Subject: Moulded pulp line for industrial packaging

We equip packaging plants and need a line that turns waste-paper slurry into dry cushioning trays. It forms the trays, hands them over wet and dries them in a hot-air tunnel. We expect to sell twelve lines a year.

Each line should make 2,000 trays an hour, round the clock. The first tray is 160 x 190 mm inside, 50 mm deep and 3 mm thick. It weighs 50 g dry and leaves forming at about 70 % water. Our trays need 15 minutes in air at 200 °C, and other products need 10 to 40 minutes. Tools cover 1,500 x 750 mm. They weigh up to 150 kg on the forming side and up to 75 kg on each of the two halves that take the trays off.

The hall gives us a strip 40 m long and 4.5 m wide, including anything that opens or draws out, with 6 m of height. The line may weigh 32 t. One long side of the dryer faces a gangway and must stay free of gas equipment. Staff must be able to reach inside the dryer to clear jams and fibre. Explosion relief must follow NFPA 86.

On site there is 380 V three-phase at 50 Hz, with 39 kW of installed power allowed. We also have gas at 50 mbar (DN50), air at 6 bar, vacuum at -0.6 bar (DN80) and wash water at 3 bar. Slurry comes in at DN150 and returns at DN80, all flanges PN16. We supply the control cabinet; please bring the cables to one terminal box.

A steel fabrication shop will build the lines. Its laser table takes 3 x 1.5 m and its lathe 1 m between centres. The dryer is too large to ship whole, so it has to go together in the hall.

**Design reasoning**

**Twelve trays every 21.6 seconds**

The tool area holds four moulds of three trays, so a stroke gives twelve. At 2,000 an hour I have 21.6 s a stroke. A rotary former would be faster, but it needs a ring of tool sets and a large turned drum. One platen that dips and rises is enough if its moves are short.

The platen dips 600 mm at 200 mm/s, 3 s each way. A carriage brings the take-off tools 1,500 mm in from the belt at 400 mm/s, 3.75 s each way. They drop 100 mm to the trays and rise again, 0.5 s each way. That makes 14.5 s and leaves 7.1 s for suction and squeezing. Laying the trays on the belt happens during the next dip.

A stroke's trays cover 510 mm of belt, so I advance it 600 mm. At 167 strokes an hour that is 1.67 m/min, and 15 minutes needs 25 m of hot air. Twelve heated bays of 2.1 m give 25.2 m, or 15.1 minutes. With an unheated bay at each end the tunnel is 29.4 m long. A tunnel with several layers would be shorter, but wet trays would have to drop from belt to belt. The hall has room for one layer.

**Lifting, squeezing and carrying**

A cylinder under the vat would need a rod seal in the slurry. I put it on a portal above, rod down. It pulls a yoke, from which four 50.8 mm stainless rods carry the platen outside the carriage's path. With 150 kg of tools the moving mass is about 640 kg, or 6.3 kN. A 160 mm bore with a 40 mm rod pulls 11.3 kN at 6 bar.

Each take-off half has a 125 mm cylinder and four 38.1 mm columns in plastic bushes. It lifts 6.9 kN against about 2.3 kN of weight. It presses at 1.5 bar: 12,270 mm2 x 0.15 MPa = 1.84 kN, plus its weight. Tapered pins and bushes bring the moulds into line before they meet.

Two bars, 50.8 x 76.2 mm on edge, carry the forming platen, because between its two vacuum boxes nothing else does. Each takes about 6.4 kN over a span of 1,880 mm. That is 1.85 kN m on 49,200 mm3, or 38 MPa. Laid flat they would bend 2.25 times as far.

The carriage runs on two size 30 profile rails. A rod cylinder of 1,500 mm stroke would stand far out of the frame, so I use a rodless one of 63 mm bore, which pushes 1.87 kN. The carriage weighs about 665 kg loaded and carries 53 J at full speed. The cylinder's push adds 1.87 J per millimetre of buffer stroke, so the end buffers' 136 J are enough up to 44 mm, more than their M25 size usually has. One end of this cylinder is screwed into tapped holes and the other is bolted through 14 mm holes, which take up its tolerance in length.

**A hot room inside a cold frame**

Fifteen portals of S235 box section, joined by rails, carry the dryer. The hot lining is 1.52 mm galvanised sheet. It stands on 25.4 mm of calcium silicate board, with rock wool between the frame members. The post boards have 11 mm holes for their M8 bolts, since at 9 mm some would have to be eased on site. A bay of lining grows 2,100 x 12e-6 x 180 = 4.5 mm, so bays are 20 mm apart, and one end of each slides behind a cover.

The trays bring in 233 kg of water an hour. At 2.6 MJ/kg that takes 168 kW. Six 75 kW burners give 450 kW, and the rest heats exhaust air, belt and walls. One central fan would need long ducts and give one temperature, so each two-bay zone has its own burner and 5.5 kW fan. Air is drawn through the roof and blown down on the belt through slots. Four small fans exhaust the damp air.

Burners, gas main, cable trunking and doors are all on the far wall, which leaves the gangway side free of gas equipment. Thirteen doors of 0.9 x 1.83 m serve for cleaning and open as relief panels. Fourteen roof vents add to them. The near wall has a screwed-on hatch in every bay.

**A belt that grows 63 mm**

Perforated slats 1,600 mm wide run between two chains of 101.6 mm pitch. Belt and chains weigh 2,590 kg, and an allowance of 10 kg/m2 for heavier wet products adds 470 kg. At an assumed drag of 0.1 the pull is 3.0 kN, or 590 N m on a sprocket of 196 mm radius. The gear motor's 750 N m limiter gives 2,250 N m through the 3:1 drive chain. At that torque the chains pull 11.5 kN, so the outer feet of the end frames are anchored.

The drive is at the outfeed, where it keeps the loaded run tight. Over the tunnel's length the chains grow 29,400 x 12e-6 x 180 = 63 mm. Fixed tension screws would leave that as slack, so springs push the tail bearings. They give 4.4 kN a side cold and 2.8 kN hot. The bearings' 165 mm of travel covers growth and one pitch of wear; the springs' nuts are reset as the chains wear.

A one-piece shaft would be 2.13 m long, too long for the lathe. I weld turned journals into a tube and grind them afterwards.

**Making, joining and serving it**

Twelve lines a year pay for no press tools or castings. Frames are sawn box section drilled in jigs; walls, ducts and fan casings are lasered sheet, folded or rolled where they bend. A whole bay of wall won't fit the laser table, so it is split into sheets half a bay wide. The vat and platens are 304, since they are always wet; faces that locate moulds and rails are ground after welding. The moulds are milled from 6061 aluminium. Cylinders, rails, bearings, motors, burners, chains, valves, pipe flanges and wall hatches are bought.

In the hall the floor beams and posts go up first, then floor, lining, tracks, plenums and ceiling, then roof beams, wool and skin. Fans, ducts and burners follow, then end frames, shafts and belt. The former goes up last, before the cabling. For service the suction elbow unbolts and draws back to free the fan wheel, the flame tube draws out with its burner, and the end frames' side sheets unscrew.

Each zone has a junction box fed from the terminal box. The take-off vacuum hoses are 1,600 mm long and stand upright at both ends, so they arch over the traverse.

**Check against the brief**

- Output of 2,000 trays an hour: to be tested. The moves fit at full speed; starts and stops cut into the 7.1 s for suction and squeezing, which is unproved. Round the clock means 1.46 million strokes a year, and the life of bushes, seals and hoses at that rate is still to be worked out.
- Drying: 15.1 minutes in the heated bays at full output, met on time with almost no margin. Belt speeds of 2.52 to 0.63 m/min give 10 to 40 minutes, and the drive reaches 2.9 m/min at 50 Hz, but the longer times mean fewer trays. Dryness and 200 °C are to be tested.
- Tool area: met. The two platen halves, above and below, are 737.5 mm each with 25 mm between them: 2 x 737.5 + 25 = 1,500 mm, by 750 mm. Halves of 725 mm would be 25 mm short in all. The four moulds for the first tray take 1,422.5 x 560 mm of it.
- Tool masses: met for lifting and holding. At full tool load the squeeze and the forming platen's own weight put about 14.6 kN on its cylinder rod. The rod lock alone holds 13.8 kN, so the platen could settle if air failed in mid-squeeze. A pilot-operated check valve in the cylinder's lifting port therefore traps the lifting air: with the lock it holds 13.8 + 11.3 = 25.1 kN. The valve has a hand vent for service, to be opened only with the platen propped; a prop has to be added to the model.
- Space: 35.8 m of 40 m long and 5.42 m of 6 m high, met. It is 3.95 m wide with doors open and about 4.25 m with a burner drawn out, of 4.5 m, met.
- Mass: estimated at 27 t of the 32 t allowed, to be weighed.
- Power: 33 + 3 + 1.5 kW of motors, 1.1 kW for burners and 0.15 kW for controls make 38.7 kW of rated power, met if the 39 kW means that. Motor losses come on top: the motors together can draw 83 A, which is more than 39 kW. The buyer has to say which is limited; if it is the draw, the fans need smaller motors or a cap on their inverters.
- Supplies and terminal box: met, but the vacuum line has to branch to two DN80 flanges.
- Flanges: met. They are bought plate flanges rated PN16, 20 mm thick and 24 mm at DN150, welded on. Flanges cut from our 15.88 mm plate would mate and suit these low pressures, but they wouldn't be rated for 16 bar.
- Gangway side free of gas: met.
- Access: met. The near side is 2.5 m from the doors, so the near wall has a screwed-on insulated hatch of 0.5 x 0.8 m in every bay. The last bay has no door, so it has a hatch in its far wall too. Each hatch comes in a weld-on frame; its panel weighs about 18 kg and lifts off by two grips once its eight screws are out. They add no swing to the width.
- NFPA 86: relief area met. The 142 m3 room needs 31.1 m2. Doors, vents and mouths give 32.47 m2, but the beams that carry the belt's tracks across the mouths take up 2 x (0.051 + 0.051) x 1.82 = 0.37 m2, and the belt about 0.08 m2. That leaves 32.0 m2. The twelve vents over the heated bays alone would leave 30.8 m2, just under 1 % too little, so each end bay has a vent as well.
- Laser table and building in the hall: met. Lathe: met for the turned journals. The welded conveyor shafts are up to 2.13 m long, so whether the shop can grind their journals is to be confirmed. So is how it taps the ends of the four 1,257 mm guide rods, which don't fit between its centres.

Other weak spots remain. The platen bars may bend up to 1.2 mm under the squeeze, which matters against a 3 mm tray: deeper bars, or moulds shimmed to suit the bend, have to be worked out before release. The take-off cylinders pass only 12 mm under the yoke, so the carriage may enter only with the platen up, which the PLC in the buyer's cabinet must enforce. Galvanised lining is at its usual limit at 200 °C, and near the flame tubes the air is hotter, so the sheet there must change to aluminised or stainless steel. An air hose and a control lead brush the far vacuum hose at mid-traverse, so both need braided polyester sleeves there, to be renewed when they fray; the sleeves aren't in the model yet.

design.py (build123d, millimetres) builds the pieces and their assembly, and ends with product, the parts list, where each made piece names the folder of its shop programs. Its other words: bodies: what moves as one, the first standing still; joins: how the copies of a body hold; joints: a tree, each at 0 in the pose drawn; couples: gears, screws, belts and cables; springs: their two ends; cables: drawn only; order: each copy with the way it comes from, and how far; show: about six seconds of the product at work; yearly: how many are made in a year; spec: the ratings, loads, sizes and flows of such a product; drives: what moves each axis; tools: tool points with their payload. Part 1 of 7:

FILE: design.py
"""Moulded pulp line for industrial packaging: a reciprocating former with a transfer gantry, and a six-zone tunnel dryer.

X runs from the outfeed wall toward the former, Y across the line, Z up.
"""
import math
from collections import defaultdict
from contextlib import contextmanager

from build123d import *


# Sheet and plate gauges
LINER, SKIN, DECK, CASING = 1.52, 1.9, 3.04, 4.76
PLATE_6, PLATE_8, PLATE_10, PLATE_13, PLATE_16, PLATE_19 = 6.35, 7.94, 9.53, 12.7, 15.88, 19.05

# Stock sections: width, height, wall; or diameter, wall
ONE, TWO, THREE, FOUR, SIX = 25.4, 50.8, 76.2, 101.6, 152.4
BOX_2, BOX_3, BOX_4, BOX_2X3, BOX_2X4 = (TWO, TWO, 3), (THREE, THREE, 3), (FOUR, FOUR, 3), (TWO, THREE, 4), (TWO, FOUR, 3)
HEAVY_3, HEAVY_4, HEAVY_2X3, HEAVY_2X4, HEAVY_6X4, HEAVY_6 = (THREE, THREE, 6.35), (FOUR, FOUR, 5), (TWO, THREE, 5), (TWO, FOUR, 5), (SIX, FOUR, 5), (SIX, SIX, 7.94)
TRACK_ANGLE, TRAY_CHANNEL = (TWO, TWO, 6.35), (FOUR, TWO, 3)

# Screws: across flats, head height, nut height; clearance holes; coarse pitches
HEXAGON = {6: (10, 4, 5.2), 8: (13, 5.3, 6.8), 10: (16, 6.4, 8.4), 12: (18, 7.5, 10.8), 16: (24, 10, 14.8), 20: (30, 12.5, 18), 24: (36, 15, 21.5)}
CLEAR = {5: 5.5, 6: 6.6, 8: 9, 10: 11, 12: 13.5, 16: 17.5, 20: 22, 24: 25}
PITCH = {5: 0.8, 6: 1, 8: 1.25, 10: 1.5, 12: 1.75, 16: 2, 20: 2.5, 24: 3}
THIN_NUT = {12: (18, 6, 1), 20: (30, 10, 2.5), 25: (30, 8, 1.5), 27: (41, 13.5, 2), 36: (55, 18, 2)}  # across flats, height, pitch
LOCK_WASHER = {6: (13.5, 6.5, 2.5), 10: (21, 10.7, 2.5), 12: (25.4, 13, 3.4), 16: (30.7, 17, 3.4), 20: (39, 21.4, 3.4)}  # outside, bore, the pair's thickness
FLANGE_HEAD = {6: (14.2, 1.1, 6.6), 8: (18, 1.2, 8.1)}  # DIN 6921: the flange, its thickness, the whole head's height
FLANGE_NUT = {10: (15, 10, 21.8, 1.5)}  # DIN 6923: across flats, height, the flange and its thickness
LEAD_IN, GRIND = 1, 0.5

# Tunnel
BAY, BAYS = 2100, 14
TUNNEL_L, TUNNEL_HALF, SILL_Z, ROOF_Z = BAY * BAYS, 1350, 150, 2350
SEAM = 6
ZONE, ZONES = 2 * BAY, 6
FRAME_TOP = ROOF_Z - DECK
WALL_H = FRAME_TOP - SILL_Z
WALL_Y = TUNNEL_HALF - SKIN - FOUR / 2
BOARD = ONE  # insulation between the hot liner and every member of the frame
SILL_TOP, FRAME_UNDER, STUD_Y = SILL_Z + FOUR, FRAME_TOP - FOUR, TUNNEL_HALF - SKIN - THREE / 2
ROOM_HALF, ROOM_FLOOR, ROOM_TOP = STUD_Y - THREE / 2 - BOARD, SILL_TOP + BOARD, FRAME_UNDER - BOARD
WALL_Z, STUD_H, LINER_H = SILL_Z + WALL_H / 2, FRAME_UNDER - SILL_TOP, ROOM_TOP - ROOM_FLOOR - 2 * LINER
CLEAR_HALF = ROOM_HALF - LINER
RAIL_L = BAY - TWO
PAN_Z = SILL_Z + 6
ROOF_STRIP = 900
GROWTH = 8  # room for each bay of liner and track to grow when hot
LINER_L = BAY - 20  # the joint covers' bolts pass between two bays' liners
COVER_HALF, COVER_BOLTS_Z, COVER_SLOT = CLEAR_HALF - PLATE_6, (-650, 50, 750), 18
BEARER_L = 2 * COVER_HALF - GROWTH
MIDDLE_CEILING_W, HANGERS_X, HANGER_SLOT = 1000, [BAY / 4 * (k - 1.5) for k in range(4)], (20, 8.5)
HANGER_HOLE_D, POST_BOARD_HOLE_D, PURLIN_BOARD_L = 9, 11, RAIL_L - 6  # the boards have room for their cutter's tolerance at their bolts, and a purlin board at its ends too
CEILING_W, CEILING_Y = ROOM_HALF - MIDDLE_CEILING_W / 2, (ROOM_HALF + MIDDLE_CEILING_W / 2) / 2
ROOF_WOOL_W, ROOF_WOOL_T = ROOM_HALF - (ROOF_STRIP + TWO) / 2, FRAME_TOP - ROOM_TOP
ROOF_WOOL_Y = ROOM_HALF - ROOF_WOOL_W / 2
WEEP_D = 8
WALL_SHEET_W = (BAY - SEAM) / 2  # two sheets a bay, for the laser's table
PANEL_SCREW_X, PANEL_SCREWS_Z = 12, [600 * (k - 1.5) for k in range(4)]  # from the middle of a post
FOOT_Y, FOOT_D, FOOT_THREAD, FOOT_NECK, FOOT_PAD = 1150, 130, 24, 75, (TWO, ONE, 90)
ANCHOR_OFF = 100
MOUTH_HALF, MOUTH_LOW, MOUTH_TOP = 910, 750, 1450
PLENUM_Z, PLENUM_H, PLENUM_W = 1500, 300, 2330  # the air returns between its sides and the walls
PLENUM_L, PLENUM_TOP = (ZONE - 3 * GROWTH) / 4, PLENUM_Z + PLENUM_H + LINER
RIB_WINDOW, RIB_WINDOWS = (380, 200), 5
NOZZLE, NOZZLE_PITCH, NOZZLES = (360, 15), (400, PLENUM_L / 4), (4, 4)  # slots that blow down on the belt
DROP_L, DROP_W, DROP_SPIGOT = 900, 240, 30  # duct from the plenum, which slides in the foot of the hood
DROP_H = ROOF_Z + DROP_SPIGOT - PLENUM_TOP
VENT, VENT_X, VENT_FLANGE = (950, 640), 500, 40  # two a zone, and one in each end bay
DOOR, DOOR_X, DOOR_Z, DOORS = (900, 1830), 530, 1225, BAYS - 1  # in the far wall, from the middle of its bay
DOOR_GAP, DOOR_LAP, GASKET, REVEAL = 12, 25, (15, 6), 0.91  # thin stainless reveals carry little heat to the skin
TAPE_T = 7  # the latch squeezes the gasket by 14 %
DOOR_PLUG, DOOR_DEEP = [side - 2 * DOOR_GAP for side in DOOR], FOUR + GASKET[1]
HINGE = dict(d=20, pin=12, h=60, leaf=70, thick=8, back=28, stop=25)
HINGE_X, HINGES_Z, DOOR_SWING = DOOR[0] / 2 + DOOR_LAP + 13, (-675, 675), 90
LATCH, STRIKE = (44, 120, 50), (90, 50, 8)
WALL_HATCH, WALL_HATCH_X, WALL_HATCH_Z, WALL_HATCH_LAP = (500, 800), 600, 1080, 40  # in each bay of wall that has no door, from the middle of its bay
THROAT_D = 460
LADDER_X, LADDER_W, LADDER_OFF, RUNG_PITCH, RUNGS = 475, 450, 180, 280, 8
STILE, RUNG, HOOP_R, HOOP_TOP = (38.1, 3), (23.812, 2.5), 170, 3000
RUNG_HOLE, RUNG_SINK = 24, 10
EARTH_LUG, EARTH_OFF, RING_TERMINAL_L = (50, 170), 100, 40
RUNG_HEIGHTS = [ROOF_Z - PLATE_6 - k * RUNG_PITCH for k in range(RUNGS)]

# Circulating fans, measured from the middle of their zone
FAN_Y, FAN_Z, FAN_W = 1000, 3200, 550
FAN_SCROLL = dict(top=660, mouth=480, radii=(570, 510, 440), outlet=550)
SCROLL_LAND = 10
HATCH_W, HATCH_FROM, HATCH_ARC, HATCH_LAP = 380, -45, 30, 35  # low on the scroll's outer side; angles about the centre of its second arc
SKID_U, SKID_FROM, SKID_TO = 250, -400, 880
FAN_LEG = FAN_Z - ROOF_Z - THREE
EYE_D, EYE_RING_D, EYE_BOLTS, EYE_SCREWS = 670, 740, 705, 6
WHEEL_D, WHEEL_X, BLADES, BLADE_W, BLADE_L, BLADE_R, BLADE_LEAN = 660, 200, 8, 260, 110, 278, 45
SHROUD_X = WHEEL_X - BLADE_W - DECK
INLET_L = SHROUD_X - 5 + FAN_W / 2
SHAFT_D, SEAT_D, SEAT_L, HUB_L, FAN_SHAFT_L, FAN_SHAFT_X = 50, 38, 80, 82, 700, 140
FAN_KEY = dict(w=10, h=8, l=50, shaft=5, hub=3.3)  # DIN 6885
SEAT_FIT = 0.02
WHEEL_HUB_D, WHEEL_SPIGOT_D, WHEEL_SPIGOT_L = 100, 80, 20
WASHER_D, END_SCREW, END_HOLE_L = 56, 12, 32
SEAL_D, SEAL_H, SEAL_BOLTS = 130, 14, 104
SLINGER_X, SLINGER_D, SLINGER_T, SLINGER_HUB_D, SLINGER_L = 315, 150, 6, 76, 30
UCP210 = dict(bore=50, h=57.2, l=206, a=60, bolts=159, hole=20, foot=21, top=113, body=38, ring=62.8, b=51.6, short=19, grub=10)
FAN_BEARINGS_X = (420, 680)
STOOL_FROM, STOOL_TO, STOOL_W, STOOL_NECK, STOOL_WINDOW = 365, 740, 280, 115, (320, 440)
STOOL_RISE = FAN_LEG - UCP210["h"] - PLATE_19
STOOL_LEAN = math.atan2(SKID_U - STOOL_NECK, STOOL_RISE)
SHAFT_GUARD, SHAFT_GUARD_SCREWS = (214, 145), [(sum(FAN_BEARINGS_X) / 2, y) for y in (128, -128)]
IEC132 = dict(h=132, a=216, b=140, c=89, hole=12, foot=16, d=38, e=80, key=(10, 3, 70), tap=12, ac=258, lb=385, ad=188, box=120)
MOTOR_U, MOTOR_PLATE, MOTOR_SLOT = -548, (300, 440), 80
MOTOR_V = PLATE_10 + IEC132["h"] - FAN_LEG
PULLEY_X = FAN_SHAFT_X + FAN_SHAFT_L - SEAT_L
FAN_PULLEY_D, MOTOR_PULLEY_D, PULLEY_W, PULLEY_HUB_D = 200, 160, 44, 76  # ISO 4183, section B
VEE = dict(w=17, h=11, above=4.2, deep=15, angle=38, pitch=19)
BELT_CENTRES = math.hypot(MOTOR_U, MOTOR_V)
GUARD_R, GUARD_DEEP, GUARD_POST_D, GUARD_POSTS = 130, 130, 19.05, (250, 550)

# Ducts
ELBOW_D, ELBOW_X, ELBOW_R, GORES = 620, -1560, 720, 6  # a lobster-back of rolled gores
ELBOW_RING_D, ELBOW_BOLTS, CURB_TOP = 690, 660, ROOF_Z + PLATE_13
LINING = 25  # faced rock wool in all the ducts
DUCT_H, BRANCH_W, BRANCH_X, BRANCH_Y, BRANCH_R = FAN_SCROLL["outlet"], 300, 550, -1020, 275
DUCT_Z = FAN_Z + FAN_SCROLL["top"] - DUCT_H / 2
DUCT_Y = FAN_Y - FAN_SCROLL["mouth"] - CASING
FLANGE_W = 25
BEND_R = 230
BEND_X, BEND_Z = BRANCH_X + CASING, DUCT_Z - DUCT_H / 2 - BEND_R
HOOD_X, HOOD_L, HOOD_H = BEND_X + BEND_R + DUCT_H / 2, 1150, BEND_Z - ROOF_Z - 2 * CASING
HOOD_LEAN = math.atan2((HOOD_L - DUCT_H) / 2, HOOD_H)

# Exhaust fans
EXHAUST_ZONES, EXHAUST_X, EXHAUST_Z, EXHAUST_W = (0, 2, 3, 5), 1580, 2680, 270
EXHAUST_SCROLL = dict(top=315, mouth=300, radii=(280, 245, 210), outlet=270)
EXHAUST_LEG, EXHAUST_BASE = EXHAUST_Z - ROOF_Z - PLATE_6, (420, ROOF_STRIP - 10)
EXHAUST_EYE_D, EXHAUST_RING_D, EXHAUST_BOLTS = 290, 350, 320
PADDLE_WHEEL_D, PADDLE, PADDLES = 280, (95, 250), 6
PADDLE_HUB_D, PADDLE_BOSS_L, PADDLE_SEAT_L, PADDLE_WASHER_D = 62, 23, 41, 30
PADDLE_DISC_X, EXHAUST_FACE = EXHAUST_W / 2 - 0.5, EXHAUST_W / 2 + PLATE_13 + PLATE_10
STAND_OFF, STAND_OFF_D, STAND_OFF_POSTS, SLINGER_OFF = 65, 240, 205, 27  # seal and heat slinger lie between the hot casing and the motor
EXHAUST_MOTOR_X = EXHAUST_FACE + STAND_OFF + PLATE_6
PADDLE_HUB_L = EXHAUST_MOTOR_X - PADDLE_DISC_X + PADDLE_BOSS_L
EXHAUST_DRAIN_AT = (268, 35)  # below the axis, and toward the stack
IEC80 = dict(flange=120, spigot=80, bolts=100, screw=6, d=19, e=40, key=(6, 2.5, 30), tap=6, ac=156, lb=237, ad=124, box=98)  # form B14
STACK, STACK_TOP, STACK_PLATE = (254, 2), 5420, 320
RISER, RISER_OFF = (203.2, 2), 350
RISER_X = EXHAUST_X - RISER_OFF - BAY / 2  # from the middle of its bay
SOCKET_D, SOCKET_L, SOCKET_HOLE, SOCKET_SINK = 23.812, 25, 24, 4  # for the flow switch, on the riser's back
FLOW_SWITCH_X, FLOW_SWITCH_Z = SOCKET_SINK - SOCKET_L - RISER[0] / 2 - RISER_OFF, -200  # from the fan's axis

# Burner station on the far wall of each zone, from the middle of its plate
STATION, STATION_T, STATION_Z = (BAY / 2 - SEAM, 460), PLATE_10, 1950
STATION_Y, STATION_LOW, STATION_TOP = TUNNEL_HALF - SKIN + STATION_T, STATION_Z - STATION[1] / 2, STATION_Z + STATION[1] / 2
BURNER_AT, BURNER_BOLTS, BURNER_FLANGE, BLAST_D = (-210, 60), 180, (220, 12), 110
FLAME_TUBE, FLAME_L, FLAME_FLANGE = (203.2, 3), 900, CASING
COOLING_D, COOLING_HOLES, COOLING_RINGS = 25, 12, (140, 175, 210)  # the flame draws oven air in here, along the tube's wall
SHIELD_D, SHIELD_L, SHIELD_FROM, SADDLE_W, SADDLE_H = 320, 1200, 240, 200, 75
PROBES_X, AIR_SWITCH_X, PROBES_Z, JUNCTION_AT = (-80, 40), 140, -190, (250, 0)  # the probes reach into the plenum
PROBE_THREAD, PROBE_PITCH, PROBE_SCREW_L, PROBE_WAY = 16, 1.5, 15, 12
GAS_INLET, GAS_MAIN, GAS_Z, NIPPLE_L, NIPPLE_SINK, GAS_COCK_L = (290, 70), (60.3, 3), 95, 90, 6, 70
GAS_Y, COCK_Z = STATION_Y + FLAME_FLANGE + GAS_INLET[1], GAS_Z + GAS_MAIN[0] / 2 - NIPPLE_SINK + NIPPLE_L
DN150, DN80, DN50 = (285, 240, 8, 22, 24), (200, 160, 8, 18, 20), (165, 125, 4, 18, 20)  # EN 1092-1 PN16: outside, bolt circle, holes and their size, thickness
FLANGE_PROUD = 5  # a flange stands so far beyond its pipe's end, for the weld inside
JUNCTION_BOX, TERMINAL_BOX, BOX_LUG = (160, 240, 100), (400, 500, 200), 20
JUNCTION_X, TRAY_Z, TRAY_GAP = BAY / 4 + JUNCTION_AT[0], 2200, 400
TRAY_L = (ZONE - TRAY_GAP) / 2
TERMINAL_X, TERMINAL_Z = ZONES * ZONE + JUNCTION_X + TRAY_GAP + TRAY_L, 1500

# Conveyor
BELT_Z, BELT_W, SLAT_W, SLAT_H, SLAT_T = 1240, 1600, 94, 12, 2.66
SLAT_SLOT = (360, 18)
LINK = dict(pitch=101.6, roller=47.6, inside=19, plate=38, thick=4)  # BS 4116 conveyor chain
DRIVE_LINK = dict(pitch=31.75, roller=19.05, inside=19.56, plate=26, thick=4)  # ISO 606 20B-1
TEETH, PINION_TEETH, CHAIN_WHEEL_TEETH = 12, 15, 45
SPROCKET_R = LINK["pitch"] / 2 / math.sin(math.pi / TEETH)
CHAIN_Y = BELT_W / 2 + LINK["inside"] / 2 + LINK["thick"]
AXLE_Z = BELT_Z - SLAT_H / 2 - SPROCKET_R
TRACK_Z = [AXLE_Z + s * SPROCKET_R - LINK["roller"] / 2 - TRACK_ANGLE[2] for s in (-1, 1)]  # undersides: return run, carrying run
TRACK_PLAY, TRACK_LEAD, TRACK_SHOE = 5, (8, 5), (63.5, ONE, 5)
TRACK_Y = CHAIN_Y + LINK["inside"] / 2 + LINK["thick"] + TRACK_PLAY + TRACK_ANGLE[2]
HEAD_X, RUN_LINKS = -1880, 329
TAIL_X = HEAD_X + RUN_LINKS * LINK["pitch"]
OUTFEED_L, END_HALF, END_PANEL_Z, END_TOP = 2120, 1020, 980, 1400
END_FACE = TWO / 2 + SKIN
END_Y = END_HALF - SKIN - FOUR / 2
END_CLEAR = END_Y - FOUR / 2
END_H = END_TOP - SILL_Z
END_FOOT_Y = 865
SKIRT_H, SIDE_SCREWS_Z = 195, (-450, 0, 450)
CHAIN_COVER_W, CHAIN_COVER_Z = 125, BELT_Z + 30
END_TRACK_L = 1650
NIP_GUARD, NIP_GUARD_OVER = 96, 10  # it rises at 45 degrees to within 5 of the slats
UCP216 = dict(bore=80, h=88.9, l=292, a=78, bolts=232, hole=25, foot=35, top=174, body=56, ring=98, b=82.6, short=33.3, grub=12)
BEARING_PAD = (THREE, ONE, 300)
TORQUE_TUBE = (114.3, 7.94)  # a tube with stub journals, for the lathe's length
JOURNAL_D, PLUG, COLLAR, STUB_L, DRIVE_STUB_L = 80, (95, 94), (113, 36), 285, 400  # the plug enters any tube within its tolerance
AXLE_KEY = dict(w=22, h=14, l=80, shaft=9, hub=5.4)  # DIN 6885
SPROCKET_HUB_D, SPROCKET_HUB_L, SPROCKET_SPIGOT_D, SPROCKET_BOLTS, SPROCKET_SCREWS = 156, 100, 100, 130, 6
CHAIN_PLAY, AXLE_FIT = 0.3, 0.04
SHOULDER_Y = CHAIN_Y + LINK["inside"] / 2 - CHAIN_PLAY - SPROCKET_HUB_L  # the teeth lie outward in the cold chains, since the hot belt is 3.5 wider
TORQUE_TUBE_L = 2 * (SHOULDER_Y - COLLAR[1])
DRIVE_Y = SHOULDER_Y + DRIVE_STUB_L - PLATE_16 / 2
TAKE_UP = (-20, 165)  # from new, cold chains: 63 for their growth at 200 C, and a pitch of wear, after which two links come out
UCT216 = dict(nose=95, tail=140, high=184, ways=165, slot=26, shoe=121, body=68, boss=(51, 111), wall=21, window=(32, 70), hole=41)
GUIDE_BAR, GUIDE_PLAY, GUIDE_STOP = (22.225, TWO), 2, (22.225, ONE, 40)
GUIDES_Z = [AXLE_Z - (UCT216["ways"] + GUIDE_BAR[1]) / 2, AXLE_Z + (UCT216["ways"] + GUIDE_BAR[1]) / 2 + GUIDE_PLAY]
GUIDE_L, HEAD_RAIL_L = 940, 1000
INFEED_L = TAIL_X + UCT216["nose"] + TAKE_UP[1] + TWO + SKIN - TUNNEL_L - END_FACE
POST_SLEEVE_D, POST_SLEEVE_HOLE = 22.225, 22.5  # it keeps the keeper's bolt from crushing the post
SENSOR_LUG = (50, 130)
TAKE_UP_THREAD, TAKE_UP_SCREW_L = 24, 820
SPRING = dict(wire=12, outer=96, active_coils=14, free_length=430, fitted_length=255)  # 25 N/mm: 4.4 kN a side cold, 2.8 hot
SPRING_SEAT = dict(bore=CLEAR[TAKE_UP_THREAD], steps=[(98, 10), (70, 16)])
TAIL_HOOD_DEEP, TAIL_HOOD_Z = 100, 790  # the belt runs out into it as it lengthens
GEARMOTOR = dict(h=225, feet=(215, 310), foot=40, case=(250, 350), d=60, e=120, key=(18, 4, 100), tap=20, ac=176, lb=290, ad=140, box=105)
GEARMOTOR_SLIDE, GEARMOTOR_BAR, GEARMOTOR_TRAVEL = (80, 40, 500), (TWO, ONE, 255), (-10, 70)  # enough to take two links out of the drive chain
GEARMOTOR_Z = SILL_Z + TWO + GEARMOTOR_SLIDE[1] + GEARMOTOR["h"]
DRIVE_LINKS, DRIVE_CENTRES = 72, 649
GEARMOTOR_X = HEAD_X + math.sqrt(DRIVE_CENTRES ** 2 - (AXLE_Z - GEARMOTOR_Z) ** 2)
GEARMOTOR_Y = DRIVE_Y + PLATE_16 / 2 - GEARMOTOR["e"]
PINION_HUB_D, PINION_SPIGOT_D = 112, 92
CHAIN_GUARD_R, CHAIN_GUARD_POSTS = 260, (300, 500)
BELT_STOP = (50, 1335)  # a stop button at the far corner of each end: from that end, and its height

# Former, measured from the middle of the vat
FORMER_X, FORMER_HALF, POST_X = 32850, 1200, 600
POST_Y = FORMER_HALF - SKIN - FOUR / 2
FORMER_CLEAR = POST_Y - FOUR / 2
CROWN_LOW, CROWN_TOP, CROWN_FROM, CROWN_TO = 2020, 2540, -1900, POST_X + FOUR / 2
CROWN_L, CROWN_X = CROWN_TO - CROWN_FROM, (CROWN_TO + CROWN_FROM) / 2
VAT_L, VAT_W, VAT_Z, VAT_TOP, WEIR_X, WEIR_TOP = 1090, 2180, SILL_Z + FOUR, 1500, 425, 1300
VAT_H = VAT_TOP - VAT_Z - DECK
VAT_INSIDE, VAT_BEARER_X, WEIR_RIBS_Z = VAT_W - 2 * CASING, 200, (700, 1230)
PORT_Z, PORT_L, FEED_X, RETURN_X = 470, 170, -290, 485
FEED_PIPE, RETURN_PIPE = (165.1, 3), (88.9, 3)
WASH_PIPE, WASH_X, WASH_Z, WASH_L, JET_PITCH, JETS, JET_DIP = (33.7, 3), -480, 1540, 2190, 100, 15, 15
WASH_END, WASH_VALVE = WASH_L + DECK - VAT_INSIDE / 2, (50, 80)
SPARGER_X, SPARGER_END, SPARGER_Z, THROTTLE_L = 150, WASH_END - DECK, 300, 60  # its air keeps the fibre from settling
DRAIN_PIPE, DRAINS_X, DRAIN_Y, DRAIN_Z, DRAIN_VALVE_L = (60.3, 3), (340, RETURN_X), 1040, 90, 140  # one on each side of the weir
PLATEN_L, HALF_W, HALF_Y = 750, 737.5, 381.25  # two halves, 25 apart, make 1500
PLATEN_INSET, PLATEN_PORT_D = 12, 50
CHAMBER_L, CHAMBER_W = PLATEN_L - 2 * PLATEN_INSET, HALF_W - 2 * PLATEN_INSET
VACUUM_PIPE, VACUUM_STUB_L, STANDPIPE_X, STANDPIPE_L = (60.3, 3), 57.5, -160, 770
STANDPIPE_Y = 60  # outward of its cylinder, so that the hose arches past the cylinder's cap
CUFF_D, CUFF_GRIP, CUFF_L, HOSE_D = 72, 30, 45, 62
MOULD_L, MOULD_W, MOULD_X, MOULD_BASE, TRANSFER_MOULD_H = 660, 270, 145, 20, 75
CORE, CORE_H, CORE_R, CORE_DRAFT, CORE_PITCH, CORES, ROOT_R = (160, 190), 50, 30, 8, 205, 3, 3
CORES_X = [CORE_PITCH * (k - 1) for k in range(CORES)]
HOLLOW, HOLLOW_R, MOULD_WALL, GALLERY, GALLERY_DEEP = (122, 152), 15, 12, (596, 216), 5
TRAY_T, MESH_T, TRAY_RIM = 3, 0.5, 15
DRAIN_D, DRAIN_PITCH, DRAINS = 3, 19, (6, 7)
FLANK_GROOVE, GROOVE_IN, GROOVES_Z = 2, 11, [5 + 9.5 * k for k in range(5)]  # they drain the flanks; their floors lie so far inside a core's foot
WAY_D, WAY_IN, WAY_PITCH, WAYS = 8, 13, 28, (4, 5)  # drilled from the gallery, to the grooves or to the transfer mould's rim
MOULD_SCREWS, MOULD_COUNTERBORE, MOULD_DOWELS, DOWEL_D = (620, 240), 22, (636, 190), 12
DOWEL_BORE, DOWEL_SLOT = 11.97, (14, 12.05)  # tight on an m6 pin; a mould takes its second dowel in a slot
LEADER_X, LEADER_D, LEADER_L, LEADER_NOSE = 325, 25, 90, (13, 20)  # two tapered pins bring each transfer platen into register
LEADER_BUSH, LEADER_BOLTS = dict(bore=25.4, steps=[(74, 10), (42, 60)]), 58
FACE_T, CARRIAGE_T = PLATE_13 - GRIND, PLATE_19 - GRIND  # ground flat after welding
MOULD_SEAL, MOULD_SEAL_R, SEAL_CORD, SEAL_GROOVE = (610, 230), 52, 4, (4.763, 3.2)  # squeezed 20 %
PARTING_Z = 1600
FORMING_Z = PARTING_Z - DECK - MESH_T - MOULD_BASE  # top of the forming platen
FORMING_LOW = FORMING_Z - FACE_T - THREE - PLATE_6
DIP, TRANSFER, TRAVERSE, SQUEEZE = 600, 400, 1500, 100
TRANSFER_Z = PARTING_Z + SQUEEZE + TRANSFER_MOULD_H  # underside of the transfer platens
TRANSFER_TOP = TRANSFER_Z + FACE_T + THREE + PLATE_13
ROD_D, ROD_X, ROD_Y, ARM_BAR = TWO, 200, 940, (THREE, 31.75)
PLATEN_BAR, ROD_HOLE_L = (TWO, THREE), 40  # on edge: between the two vacuum boxes the arms alone carry the squeeze
YOKE_Z, YOKE_L = 2770, 1970
ROD_Z = FORMING_LOW - GRIND
ROD_L = YOKE_Z - ARM_BAR[1] - ROD_Z
PORTAL_X, PORTAL_Z = 200, 3140
HEAD_PLATE, STOP_Y, STOP_SCREW_L = (480, 800), 330, 420
HEAD_Z = PORTAL_Z + FOUR + PLATE_19
GUIDE_PLATE, GUIDE_PLATE_Y = (560, 440), 970
PORTAL_CAP, PORTAL_CAP_Y = (500, 240), 1070
COLUMN_D, COLUMNS = 38.1, (280, 460)
COLUMN_SLEEVE = dict(shaft=COLUMN_D, bore=46, d=62, flange=110, bolts=88, l=130, play=1)
ROD_SLEEVE = dict(shaft=ROD_D, bore=60, d=76, flange=124, bolts=102, l=120, play=4)
SLEEVE_PILOT, SLEEVE_FLANGE, BUSH_L, BUSH_FLANGE, BUSH_PLAY, BUSH_PRESS = 15, 14, 38, 3, 0.4, 0.1
BEAD_FROM, BEAD_H, BEAD_GROOVE = 34, 0.3, (5, 0.5)  # the bush's bead snaps into a groove of the sleeve
HG30 = dict(w=28, h=26, waist=20.5, top=42, gap=6, block=(97.4, 90), steel=70, holes=(52, 72), pitch=80, sink=12)
RAIL_Y, GUIDE_RAIL_L, RAIL_PAD, BLOCK_X = 800, 2000, (TWO, 15.875), 170
RAIL_Z = CROWN_LOW + FOUR + RAIL_PAD[1] - GRIND
RAIL_HOLES = [HG30["pitch"] * k for k in range(-12, 13)]
CARRIAGE, CARRIAGE_Z, RIB_X, RIB_L = (500, 1700), RAIL_Z + HG30["top"], 224, 1460
CARRIAGE_TOP = CARRIAGE_Z + CARRIAGE_T
COLUMN_L = CARRIAGE_TOP + COLUMN_SLEEVE["l"] - SLEEVE_PILOT + BUSH_FLANGE + TRANSFER - TRANSFER_TOP
PIN_D, PIN_PLAY, PIN_PARK_X = 12, 0.2, 160  # a pin through one column carries each transfer platen while its moulds are changed
ISO160 = dict(bore=160, stroke=DIP, e=180, body=180, cap=55, tg=140, screw=16, collar=65, nose=56, rod=40, wh=135, kk=36, am=72, free=30, joint=123, stud=48)  # ISO 15552, with a longer rod for the lock
ISO125 = dict(bore=125, stroke=TRANSFER, e=140, body=160, cap=48, tg=110, screw=12, collar=60, nose=45, rod=32, wh=65, kk=27, am=54, free=24, joint=110, stud=36)
ROD_LOCK_L, ROD_HOLE_SPARE = 110, 12
YOKE_BOSS_D, PUSH_POST_D = FOUR, 63.5
YOKE_BOSS_L = HEAD_Z - ISO160["wh"] - ISO160["free"] - ISO160["joint"] - YOKE_Z - SIX
PUSH_POST_L = CARRIAGE_TOP - ISO125["wh"] - ISO125["free"] - ISO125["joint"] - TRANSFER_TOP
RODLESS = dict(bore=63, l=TRAVERSE + 430, w=96, h=84, cap=60, slider=(300, 80), feet=(TRAVERSE + 380, 60))
RODLESS_Z, RODLESS_FOOT = CROWN_LOW + TWO, 22
RODLESS_HOLE_D = 14  # the cylinder's belt end is bolted through the beam, with room for its tolerance in length
FLOATING_MOUNT, MOUNT_SCREWS, SLIDER_FLOAT = (350, 100, 19), (325, 50), 3  # it takes the slider by its ends, and leaves it free across the stroke
BUFFER_LUG, BUFFER_NOSE, BUFFER_Y, BUFFER_THREAD, SENSOR_THREAD = (FOUR, ONE, 150), 20, 22, 25, 12
BUFFER_Z = CARRIAGE_Z + PLATE_19 / 2
MANIFOLD_FROM, MANIFOLD_TO, MANIFOLD_Y, MANIFOLD_Z = -1100, 710, FORMER_CLEAR - FOUR / 2, CROWN_LOW + 1.5 * FOUR
VALVES, VALVE_BOLTS, VALVE_H, VALVE_PORTS = ((-910, 1), (365, -1)), 130, 100, (30, 25)  # x, and above or below the manifold
VALVE_FLANGE, VALVE_THROAT, VALVE_SEAT = (VALVE_BOLTS + 30, 90), 72, FOUR / 2 + PLATE_13
GAUGE_X, GAUGE_HEAD = -1050, (34, 40)  # vacuum sensors; a third one reads the slurry's level
VALVE_TERMINAL, BOX_PLATE, BOXES_X, BOXES_Z = (110, 240, 90), (180, 400), (-1300, -1560), (CROWN_LOW + CROWN_TOP) / 2
STOP_BOX, STOP_Z, AIR_UNIT = (68, 68, 53), 1250, (150, 68, 70)
SCANNER = (106, 102, 45)  # under each bed rail, watching the floor round the open former


# ---------------------------------------------------------------- stock shapes

STANDING = (Align.CENTER, Align.CENTER, Align.MIN)
HANGING = (Align.CENTER, Align.CENTER, Align.MAX)
BOTH = (1, -1)


def grid(dx, dy):
    return [(i * dx / 2, j * dy / 2) for i in BOTH for j in BOTH]


def ring(d, count, start=0):
    turns = [math.radians(start + 360 * k / count) for k in range(count)]
    return [(d / 2 * math.cos(t), d / 2 * math.sin(t)) for t in turns]


def plate(length, width, thick, holes=(), windows=(), corner=0):
    """A rectangle about its middle. holes: (x, y, d); windows: (x, y, length, width)."""
    with BuildPart() as piece:
        with BuildSketch() as outline:
            Rectangle(length, width)
            if corner:
                fillet(outline.vertices(), corner)
            for x, y, d in holes:
                with Locations((x, y)):
                    Circle(d / 2, mode=Mode.SUBTRACT)
            for x, y, long, wide in windows:
                with Locations((x, y)):
                    Rectangle(long, wide, mode=Mode.SUBTRACT)
        extrude(amount=thick / 2, both=True)
    return piece.part


def disc(outside, bore, thick, holes=(), hole_d=0):
    with BuildPart() as piece:
        with BuildSketch():
            Circle(outside / 2)
            Circle(bore / 2, mode=Mode.SUBTRACT)
            if holes:
                with Locations(*holes):
                    Circle(hole_d / 2, mode=Mode.SUBTRACT)
        extrude(amount=thick / 2, both=True)
    return piece.part


def box_tube(section, length, holes=()):
    """Box section along Z, about its middle. holes: (point on a face, that face's normal, d, depth)."""
    w, h, wall = section
    with BuildPart() as piece:
        with BuildSketch():
            RectangleRounded(w, h, 2 * wall)
            RectangleRounded(w - 2 * wall, h - 2 * wall, wall, mode=Mode.SUBTRACT)
        extrude(amount=length / 2, both=True)
        for point, normal, d, depth in holes:
            with Locations(Plane(point, z_dir=normal)):
                Hole(d / 2, depth)
    return piece.part


def flat_bar(size, d, holes, depth=None):
    """Flat bar along Z, about its middle, drilled from +Y. holes: (x, z)."""
    with BuildPart() as piece:
        Box(*size)
        with Locations(*[Plane((x, size[1] / 2, z), z_dir=(0, 1, 0)) for x, z in holes]):
            Hole(d / 2, depth)
    return piece.part


def pipe_flange(size, section):
    """Slips over its pipe's end."""
    outside, circle, count, hole, thick = size
    return disc(outside, section[0] + 0.4, thick, ring(circle, count, 180 / count), hole)


def pipe(section, length):
    d, wall = section
    return disc(d, d - 2 * wall, length)


def mitred_pipe(section, length):
    """Hangs from a 45 degree mitre at the origin; its mate runs off along +X."""
    d, wall = section
    with BuildPart() as piece:
        with BuildSketch(Plane.XY.offset(-length)):
            Circle(d / 2)
            Circle(d / 2 - wall, mode=Mode.SUBTRACT)
        extrude(amount=length + d)
        split(bisect_by=Plane((0, 0, 0), z_dir=(-1, 0, -1)))
    return piece.part


def rolled_shell(d, thick, low, high):
    """Sheet rolled about Z, with its butt seam toward +X."""
    with BuildPart() as piece:
        with BuildSketch(Plane.XZ.rotated((0, 0, 0.05))):
            with Locations(((d - thick) / 2, (low + high) / 2)):
                Rectangle(thick, high - low)
        revolve(revolution_arc=359.9)
    return piece.part


def rolled_strip(inner, angle, width, thick=SKIN):
    with BuildPart() as piece:
        with BuildSketch(Plane.XZ):
            with Locations((inner + thick / 2, 0)):
                Rectangle(thick, width)
        revolve(revolution_arc=angle)
    return piece.part


def folded_angle(leg_x, leg_y, length, thick):
    """Sheet folded once, with the outside of its corner on the Z axis."""
    radius = math.ceil(1.25 * thick)
    with BuildPart() as piece:
        with BuildSketch() as section:
            Polygon((0, 0), (leg_x, 0), (leg_x, thick), (thick, thick), (thick, leg_y), (0, leg_y), align=None)
            fillet(section.vertices().sort_by_distance((thick, thick, 0))[0], radius)
            fillet(section.vertices().sort_by_distance((0, 0, 0))[0], radius + thick)
        extrude(amount=length / 2, both=True)
    return piece.part


def folded_channel(width, leg, length, thick):
    """Sheet folded twice, with the outside of its back on the XZ plane."""
    with BuildPart() as piece:
        with Locations((-width / 2, 0)):
            add(folded_angle(width / 2, leg, length, thick))
        mirror(about=Plane.YZ)
    return piece.part


def frame_half(length, width, depth, thick):
    """Two of these close to a frame or duct of these outside sizes."""
    return folded_angle(length - thick, width - thick / 2, depth, thick)


def channel(section, length):
    w, h, wall = section
    with BuildPart() as piece:
        with BuildSketch():
            Rectangle(w, h, align=(Align.CENTER, Align.MIN))
            with Locations((0, wall)):
                Rectangle(w - 2 * wall, h, align=(Align.CENTER, Align.MIN), mode=Mode.SUBTRACT)
        extrude(amount=length / 2, both=True)
    return piece.part


def ground(blank, face):
    """The blank, less the stock that is ground off the face whose middle is given."""
    out = Vector(face).normalized()
    with BuildPart() as piece:
        add(blank)
        split(bisect_by=Plane(Vector(face) - out * GRIND, z_dir=-out))
    return piece.part


def stepped_hub(bore, steps, keyway=None):
    """Turned on Z from 0. steps: (diameter, length); keyway: (width, depth) toward +X."""
    with BuildPart() as piece:
        z = 0
        for d, length in steps:
            with Locations((0, 0, z)):
                Cylinder(d / 2, length, align=STANDING)
            z += length
        Hole(bore / 2)
        rims = piece.edges().filter_by(GeomType.CIRCLE).group_by(Axis.Z)
        chamfer(rims[0] + rims[-1], LEAD_IN)
        if keyway:
            Box(bore / 2 + keyway[1], keyway[0], z, align=(Align.MIN, Align.CENTER, Align.MIN), mode=Mode.SUBTRACT)
    return piece.part


def leaning_length(rise, lean, thick):
    """Length of a square-cut plate that leans between two level faces."""
    return (rise - thick * math.sin(lean)) / math.cos(lean)


# ---------------------------------------------------------------- tunnel

def make_portal_post():
    holes = [((s * PANEL_SCREW_X, THREE / 2, z), (0, 1, 0), 5, 2 * HEAVY_2X3[2]) for s in BOTH for z in PANEL_SCREWS_Z]
    return box_tube(HEAVY_2X3, WALL_H, holes + [((0, -THREE / 2, z), (0, -1, 0), 8, 2 * HEAVY_2X3[2]) for z in COVER_BOLTS_Z])


def make_door_post():
    return box_tube(BOX_2X3, STUD_H)


def make_floor_beam():
    return box_tube(BOX_2X4, 2 * (ROOM_HALF + BOARD), [((0, -FOUR / 2, s * FOOT_Y), (0, -1, 0), CLEAR[FOOT_THREAD], 2 * BOX_2X4[2]) for s in BOTH])


def make_roof_beam():
    return box_tube(BOX_2X4, 2 * (ROOM_HALF + BOARD))


def make_corner_rail():
    return box_tube(BOX_4, RAIL_L)


def make_purlin():
    return box_tube(BOX_2X4, RAIL_L, [((0, -FOUR / 2, x), (0, -1, 0), 6, 2 * BOX_2X4[2]) for x in HANGERS_X])


def make_track_bearer():
    return box_tube(BOX_2, BEARER_L)


def make_plenum_bearer():
    return box_tube(BOX_2X4, BEARER_L)


def make_joint_cover():
    """Stands on the floor, over the gap between two wall liners, and carries the bearers."""
    with BuildPart() as piece:
        with BuildSketch():
            Rectangle(TWO, LINER_H)
            with Locations(*[(0, z) for z in COVER_BOLTS_Z]):
                SlotOverall(COVER_SLOT, CLEAR[8], rotation=90, mode=Mode.SUBTRACT)
        extrude(amount=PLATE_6 / 2, both=True)
    return piece.part


def make_joint_strip():
    return plate(TWO, 2 * COVER_HALF, LINER)


def make_post_board():
    return plate(TWO, STUD_H, BOARD, [(0, z, POST_BOARD_HOLE_D) for z in COVER_BOLTS_Z])


def make_floor_board():
    return plate(TWO, 2 * ROOM_HALF, BOARD)


def make_purlin_board():
    return plate(PURLIN_BOARD_L, TWO, BOARD, [(x, 0, HANGER_HOLE_D) for x in HANGERS_X])


def make_mouth_lintel():
    return box_tube(BOX_2, 2 * COVER_HALF)


def make_foot_pad():
    return flat_bar(FOOT_PAD, FOOT_THREAD, [(0, 0)])


def rolled_angle(length):
    w, h, wall = TRACK_ANGLE
    with BuildPart() as piece:
        with BuildSketch():
            Polygon((0, 0), (w, 0), (w, wall), (wall, wall), (wall, h), (0, h), align=None)
        extrude(amount=length / 2, both=True)
    return piece.part


def track(length):
    """The chain's rollers run on one leg and the other guides its link plates; both have a lead-in at each end."""
    w, h, wall = TRACK_ANGLE
    long, deep = TRACK_LEAD
    with BuildPart() as piece:
        add(rolled_angle(length))
        for s in BOTH:
            for z, corner in ((length / 2 - long, wall), (length / 2, wall - deep)):
                with BuildSketch(Plane((corner, corner, s * z))):
                    Rectangle(2 * w, 2 * h, align=Align.MIN)
            loft(ruled=True, mode=Mode.SUBTRACT)
    return piece.part


def make_chain_track():
    return track(ZONE - 2 * GROWTH)


def make_track_shoe():
    return channel(TRACK_SHOE, SIX)


def make_bearer_cleat():
    return rolled_angle(TWO)


def make_floor_pan():
    return plate(RAIL_L, ROOM_HALF, LINER, [(0, 0, WEEP_D)])


def make_floor_liner():
    return plate(LINER_L, ROOM_HALF, LINER)


def station_ways(x, z):
    """Ways for flame tube and probes through a wall layer whose middle lies x along the bay, at height z."""
    ways = [(*BURNER_AT, FLAME_TUBE[0] + GROWTH), *[(at, PROBES_Z, PROBE_WAY + GROWTH) for at in (*PROBES_X, AIR_SWITCH_X)]]
    return [(BAY / 4 + a - x, STATION_Z + b - z, d) for a, b, d in ways]


def door_way(x, play=0):
    return [(DOOR_X - x, DOOR_Z - WALL_Z, DOOR[0] + play, DOOR[1] + play)]


def make_wall_liner():
    return plate(LINER_L / 2, LINER_H, LINER)


def make_burner_liner():
    return plate(LINER_L / 2, LINER_H, LINER, station_ways(BAY / 2 - LINER_L / 4, WALL_Z))


def make_doorway_liner():
    return plate(LINER_L / 2, LINER_H, LINER, windows=door_way(LINER_L / 4))


def hatch_way(x, play=2 * GROWTH):
    """In a wall layer, x from that layer's middle."""
    return [(x, WALL_HATCH_Z - WALL_Z, WALL_HATCH[0] + play, WALL_HATCH[1] + play)]


def make_hatchway_liner():
    return plate(LINER_L / 2, LINER_H, LINER, windows=hatch_way(WALL_HATCH_X - LINER_L / 4))


PANEL_HOLES = [(PANEL_SCREW_X - (BAY - WALL_SHEET_W) / 2, z, CLEAR[5]) for z in PANEL_SCREWS_Z]


def make_wall_sheet():
    return plate(WALL_SHEET_W, WALL_H, SKIN, PANEL_HOLES)


def make_far_wall_sheet():
    return plate(WALL_SHEET_W, WALL_H, SKIN)


def make_burner_wall_sheet():
    return plate(WALL_SHEET_W, STATION_LOW - SILL_Z, SKIN)


def make_burner_head_sheet():
    return plate(WALL_SHEET_W, FRAME_TOP - STATION_TOP, SKIN)


def make_doorway_sheet():
    return plate(WALL_SHEET_W, WALL_H, SKIN, windows=door_way(WALL_SHEET_W / 2))


def make_hatchway_sheet():
    return plate(WALL_SHEET_W, WALL_H, SKIN, PANEL_HOLES, hatch_way(WALL_SHEET_W / 2 - WALL_HATCH_X))


def make_door_reveal():
    return frame_half(*[side + 2 * REVEAL for side in DOOR], FOUR, REVEAL)


def make_door_gasket():
    return plate(*[side + 2 * GASKET[0] for side in DOOR], TAPE_T, windows=[(0, 0, *DOOR)])


def make_door_skin():
    return plate(*[side + 2 * DOOR_LAP for side in DOOR], SKIN, corner=10)


def make_door_rim():
    return frame_half(*DOOR_PLUG, DOOR_DEEP, REVEAL)


def make_door_liner():
    return plate(*DOOR_PLUG, LINER, corner=3)


def suction_way(y, d):
    return [(ELBOW_X + BAY / 2, FAN_Y - y, d)]


def supply_way(y, play):
    return [(0, -BRANCH_Y - y, DROP_L + play, DROP_W + play)]


def vent_way(y):
    """In a roof layer whose middle lies y beside the vent's."""
    return [(VENT_X, -y, VENT[0] + 2 * GROWTH, VENT[1] + GROWTH)]


def make_side_ceiling():
    return plate(LINER_L, CEILING_W, LINER)


def make_suction_ceiling():
    return plate(LINER_L, CEILING_W, LINER, suction_way(CEILING_Y, THROAT_D - 10))


def make_supply_ceiling():
    return plate(LINER_L, CEILING_W, LINER, windows=supply_way(CEILING_Y, 2 * GROWTH))


def make_side_vent_ceiling():
    return plate(LINER_L, CEILING_W, LINER, windows=vent_way(CEILING_Y - ROOF_STRIP))


def hung_ceiling(holes=(), windows=()):
    """Hangs from both purlins, on bolts in slots."""
    with BuildPart() as piece:
        add(plate(LINER_L, MIDDLE_CEILING_W, LINER, holes, windows))
        with BuildSketch():
            with Locations(*[(x, s * ROOF_STRIP / 2) for x in HANGERS_X for s in BOTH]):
                SlotOverall(*HANGER_SLOT)
        extrude(amount=LINER, both=True, mode=Mode.SUBTRACT)
    return piece.part


def make_middle_ceiling():
    return hung_ceiling()


def make_middle_vent_ceiling():
    return hung_ceiling(windows=vent_way(0))


def make_exhaust_ceiling():
    return hung_ceiling([(RISER_X, 0, RISER[0] + GROWTH)])


def make_roof_sheet():
    return plate(BAY - SEAM, ROOF_STRIP - SEAM, DECK)


def make_suction_roof_sheet():
    return plate(BAY - SEAM, ROOF_STRIP - SEAM, DECK, suction_way(ROOF_STRIP, THROAT_D - 10))


def make_supply_roof_sheet():
    return plate(BAY - SEAM, ROOF_STRIP - SEAM, DECK, windows=supply_way(ROOF_STRIP, GROWTH))


def make_exhaust_roof_sheet():
    return plate(BAY - SEAM, ROOF_STRIP - SEAM, DECK, [(RISER_X, 0, RISER[0] + 0.4)])


def make_vent_roof_sheet():
    return plate(BAY - SEAM, ROOF_STRIP - SEAM, DECK, windows=vent_way(0))


def make_plenum_floor():
    with BuildPart() as piece:
        add(folded_channel(PLENUM_W, PLENUM_H, PLENUM_L, LINER))
        with BuildSketch(Plane.XZ):
            with GridLocations(*NOZZLE_PITCH, *NOZZLES):
                SlotOverall(*NOZZLE)
        extrude(amount=-LINER, mode=Mode.SUBTRACT)
    return piece.part


def make_probe_plenum_floor():
    with BuildPart() as piece:
        add(make_plenum_floor())
        with Locations(*[Plane((PLENUM_W / 2, STATION_Z + PROBES_Z - PLENUM_Z, BAY / 4 + x - PLENUM_L / 2), z_dir=(1, 0, 0)) for x in (*PROBES_X, AIR_SWITCH_X)]):
            Hole((PROBE_WAY + GROWTH) / 2, 2 * LINER)
    return piece.part


def plenum_web(windows=()):
    return plate(PLENUM_W - 2 * LINER, PLENUM_H - LINER, LINER, windows=windows, corner=3)


def make_plenum_end():
    return plenum_web()


def make_plenum_rib():
    return plenum_web([((k - (RIB_WINDOWS - 1) / 2) * PLENUM_W / RIB_WINDOWS, 0, *RIB_WINDOW) for k in range(RIB_WINDOWS)])


def make_plenum_lid():
    return plate(PLENUM_L, PLENUM_W, LINER, windows=[(PLENUM_L / 2, BRANCH_Y, DROP_L - 30, DROP_W - 10)])


def make_drop_duct_half():
    return frame_half(DROP_L, DROP_W, DROP_H, LINER)


def cross_wall(width, low, top, thick):
    """Between two joint covers, notched for their top bolts."""
    return plate(width, top - low, thick, [(s * width / 2, WALL_Z + COVER_BOLTS_Z[-1] - (low + top) / 2, 30) for s in BOTH])


def make_zone_bulkhead():
    return cross_wall(BEARER_L, PLENUM_Z, ROOM_TOP - 2 * LINER, LINER)


def make_end_liner():
    return plate(2 * CLEAR_HALF, ROOM_TOP - LINER - MOUTH_TOP, LINER)


def make_upper_end_wall():
    return plate(2 * TUNNEL_HALF, FRAME_TOP - MOUTH_TOP, SKIN)


def make_lower_end_wall():
    return plate(2 * TUNNEL_HALF, MOUTH_TOP - SILL_Z, SKIN, windows=[(0, (MOUTH_TOP - SILL_Z) / 2, 2 * MOUTH_HALF, 2 * (MOUTH_TOP - MOUTH_LOW))])

def ladder_stile(side):
    """Rises from the floor, and hoops over onto the roof as a handhold."""
    with BuildPart() as piece:
        with BuildLine(Plane.XZ):
            Line((0, 0), (0, HOOP_TOP - HOOP_R - PLATE_6))
            CenterArc((HOOP_R, HOOP_TOP - HOOP_R - PLATE_6), HOOP_R, 180, -180)
            Line((2 * HOOP_R, HOOP_TOP - HOOP_R - PLATE_6), (2 * HOOP_R, ROOF_Z))
        with BuildSketch():
            Circle(STILE[0] / 2)
            Circle(STILE[0] / 2 - STILE[1], mode=Mode.SUBTRACT)
        sweep()
        with Locations(*[Plane((0, side * STILE[0] / 2, z), z_dir=(0, side, 0)) for z in RUNG_HEIGHTS]):
            Hole(RUNG_HOLE / 2, STILE[0] / 2)
    return piece.part


def make_left_stile():
    return ladder_stile(-1)


def make_right_stile():
    return ladder_stile(1)


def make_ladder_rung():
    return pipe(RUNG, LADDER_W - STILE[0] + 2 * RUNG_SINK)


def make_ladder_bracket():
    return plate(LADDER_OFF - PLATE_6, 70, PLATE_10, [((PLATE_6 - LADDER_OFF) / 2, 0, STILE[0])])


def make_ladder_wall_pad():
    return plate(110, 80, PLATE_6, corner=8)


def make_ladder_shoe():
    return disc(110, 12, PLATE_6)


def make_cable_tray():
    return channel(TRAY_CHANNEL, TRAY_L)


def box_screws(size):
    return [(0, s * (size[1] + BOX_LUG) / 2) for s in BOTH]


def make_burner_plate():
    holes = [(*BURNER_AT, FLAME_TUBE[0] + GROWTH), *[(BURNER_AT[0] + x, BURNER_AT[1] + y, 10) for x, y in grid(BURNER_BOLTS, BURNER_BOLTS)]]
    holes += [(x, PROBES_Z, PROBE_THREAD) for x in (*PROBES_X, AIR_SWITCH_X)]
    holes += [(JUNCTION_AT[0] + x, y, 6) for x, y in box_screws(JUNCTION_BOX)]
    return plate(*STATION, STATION_T, holes)


def make_flame_tube():
    with BuildPart() as piece:
        add(pipe(FLAME_TUBE, FLAME_L))
        with Locations(*[Plane((x, y, FLAME_L / 2 - back), z_dir=(x, y, 0)) for x, y in ring(FLAME_TUBE[0], COOLING_HOLES, 15) for back in COOLING_RINGS]):
            Hole(COOLING_D / 2, 3 * FLAME_TUBE[1])
    return piece.part


def make_flame_tube_flange():
    side = BURNER_FLANGE[0]
    return plate(side, side, FLAME_FLANGE, [(0, 0, BLAST_D + 4), *[(x, y, CLEAR[10]) for x, y in grid(BURNER_BOLTS, BURNER_BOLTS)]], corner=20)


def make_heat_shield():
    """Keeps the glow of flame and tube off the plenum's lid and the ceiling."""
    return rolled_shell(SHIELD_D, LINER, 0, SHIELD_L)


def make_shield_saddle():
    return plate(SADDLE_W, SADDLE_H, LINER, [(0, STATION_Z + BURNER_AT[1] - PLENUM_TOP - SADDLE_H / 2, SHIELD_D)])


def make_gas_main():
    with BuildPart() as piece:
        add(pipe(GAS_MAIN, ZONE))
        with Locations(Plane.YZ.offset(GAS_MAIN[0] / 2)):
            Hole(RUNG_HOLE / 2, GAS_MAIN[0] / 2)
    return piece.part


def make_gas_nipple():
    return pipe(RUNG, NIPPLE_L)


def make_gas_main_cap():
    with BuildPart() as piece:
        Cylinder(GAS_MAIN[0] / 2, CASING)
    return piece.part


def make_flange_dn50():
    return pipe_flange(DN50, GAS_MAIN)


def make_gas_bracket():
    return plate(GAS_Y - WALL_Y + FOUR, 2 * (SILL_Z - GAS_Z), PLATE_13, [((GAS_Y - WALL_Y) / 2, 0, GAS_MAIN[0] + 0.4)], corner=6)


def make_earth_lug():
    return plate(*EARTH_LUG, PLATE_10, [(0, (EARTH_LUG[1] - EARTH_LUG[0]) / 2, 8)], corner=6)


def make_floor_wool():
    return plate(RAIL_L, 2 * ROOM_HALF, ROOM_FLOOR - PAN_Z - LINER)


def make_wall_wool():
    return plate(RAIL_L, STUD_H, FOUR, windows=hatch_way(WALL_HATCH_X, 0))


def doorway_wool(ways=()):
    with BuildPart() as piece:
        add(plate(RAIL_L, STUD_H, FOUR, ways, door_way(0, 2 * REVEAL)))
        with Locations((0, 0, -FOUR / 2)):
            Box(TWO, STUD_H, THREE, align=STANDING, mode=Mode.SUBTRACT)  # for the door post
    return piece.part


def make_doorway_wool():
    return doorway_wool()


def make_burner_wool():
    return doorway_wool(station_ways(BAY / 2, WALL_Z))


def make_door_wool():
    return plate(*[side - 2 * REVEAL for side in DOOR_PLUG], DOOR_DEEP, corner=3)


def make_end_wool():
    return cross_wall(2 * COVER_HALF, MOUTH_TOP + TWO, ROOM_TOP - LINER, TWO)


def make_side_roof_wool():
    return plate(RAIL_L, ROOF_WOOL_W, ROOF_WOOL_T)


def make_suction_roof_wool():
    return plate(RAIL_L, ROOF_WOOL_W, ROOF_WOOL_T, suction_way(ROOF_WOOL_Y, THROAT_D + 4))


def make_supply_roof_wool():
    return plate(RAIL_L, ROOF_WOOL_W, ROOF_WOOL_T, windows=supply_way(ROOF_WOOL_Y, 4))


def make_middle_roof_wool():
    return plate(RAIL_L, ROOF_STRIP - TWO, ROOF_WOOL_T)


def make_exhaust_roof_wool():
    return plate(RAIL_L, ROOF_STRIP - TWO, ROOF_WOOL_T, [(RISER_X, 0, RISER[0] + 4)])


def make_side_vent_wool():
    return plate(RAIL_L, ROOF_WOOL_W, ROOF_WOOL_T, windows=[(VENT_X, ROOF_STRIP - ROOF_WOOL_Y, *VENT)])


def make_middle_vent_wool():
    return plate(RAIL_L, ROOF_STRIP - TWO, ROOF_WOOL_T, windows=[(VENT_X, 0, *VENT)])


def make_levelling_foot():
    with BuildPart() as piece:
        Cylinder(FOOT_D / 2, 30, align=STANDING)
        with Locations((0, 0, 30)):
            Cone(FOOT_D / 2, FOOT_THREAD, 25, align=STANDING)
        with BuildSketch():
            RegularPolygon(HEXAGON[FOOT_THREAD][0] / 2, 6, major_radius=False)
        extrude(amount=FOOT_NECK)
        Cylinder(FOOT_THREAD / 2, SILL_Z + 30, align=STANDING)
    return piece.part


def make_anchored_foot():
    with BuildPart() as piece:
        add(make_levelling_foot())
        with BuildSketch():
            SlotCenterPoint((ANCHOR_OFF / 2, 0), (ANCHOR_OFF, 0), 60)
        extrude(amount=20)
        with Locations((ANCHOR_OFF, 0, 20)):
            add(hexagon(16, HEXAGON[16][2]))
            Cylinder(8, 22, align=STANDING)  # the anchor's shank in the floor is left out
    return piece.part


# ---------------------------------------------------------------- fans and ducts

def spiral(top, mouth, radii, outlet):
    """The three quarter arcs of a scroll (centre, radius, start angle), and the root of its tongue."""
    r1, r2, r3 = radii
    centres = [(0, top - r1), (r1 - r2, top - r1), (r1 - r2, top - r1 - r2 + r3)]
    return list(zip(centres, radii, (90, 0, -90))), (r1 - r2 - r3, centres[2][1])


def scroll_outline(scroll):
    arcs, (u, v) = spiral(**scroll)
    top, mouth, lip = scroll["top"] + SCROLL_LAND, scroll["mouth"], scroll["top"] - scroll["outlet"] - SCROLL_LAND
    with BuildSketch() as outline:
        with BuildLine():
            for centre, radius, start in arcs:
                CenterArc(centre, radius + SCROLL_LAND, start, -90)
            Polyline((u - SCROLL_LAND, v), (u - SCROLL_LAND, lip), (-mouth, lip), (-mouth, top), (0, top))
        make_face()
    return outline.sketch


def scroll_wrap(scroll, width):
    arcs, (u, v) = spiral(**scroll)
    top, mouth = scroll["top"], scroll["mouth"]
    with BuildPart() as piece:
        with BuildSketch():
            with BuildLine():
                for centre, radius, start in arcs:
                    CenterArc(centre, radius, start, -90)
                    CenterArc(centre, radius - DECK, start, -90)
                Polyline((0, top), (-mouth, top), (-mouth, top - DECK), (0, top - DECK))
                Line((u, v), (u + DECK, v))
            make_face()
        extrude(amount=width / 2 - CASING, both=True)
    return piece.part


def scroll_tongue(scroll, width):
    _, (u, v) = spiral(**scroll)
    return folded_angle(scroll["mouth"] + u + DECK, scroll["top"] - scroll["outlet"] - v, width - 2 * CASING, DECK)


def scroll_side(scroll, leg, bore, holes=()):
    with BuildPart() as piece:
        with BuildSketch():
            add(scroll_outline(scroll))
            Polygon(*leg, align=None)
            Circle(bore / 2, mode=Mode.SUBTRACT)
            if holes:
                with Locations(*holes):
                    Circle(CLEAR[8] / 2, mode=Mode.SUBTRACT)
        extrude(amount=CASING / 2, both=True)
    return piece.part


FAN_STAND = [(-SKID_U - 30, -FAN_LEG), (SKID_U + 30, -FAN_LEG), (520, -100), (-340, -100)]
EXHAUST_STAND = [(EXHAUST_LEG, -220), (EXHAUST_LEG, 220), (100, 150), (100, -150)]


def make_scroll_front():
    return scroll_side(FAN_SCROLL, FAN_STAND, EYE_D, ring(EYE_BOLTS, EYE_SCREWS, 30))


def make_scroll_back():
    return scroll_side(FAN_SCROLL, FAN_STAND, SHAFT_D + 6, ring(SEAL_BOLTS, 2))


def make_eye_ring():
    return disc(EYE_RING_D, EYE_D, PLATE_10, ring(EYE_BOLTS, EYE_SCREWS, 30), 8)


def make_seal_pad():
    return disc(SEAL_D, SHAFT_D + 6, PLATE_10, ring(SEAL_BOLTS, 2), 8)
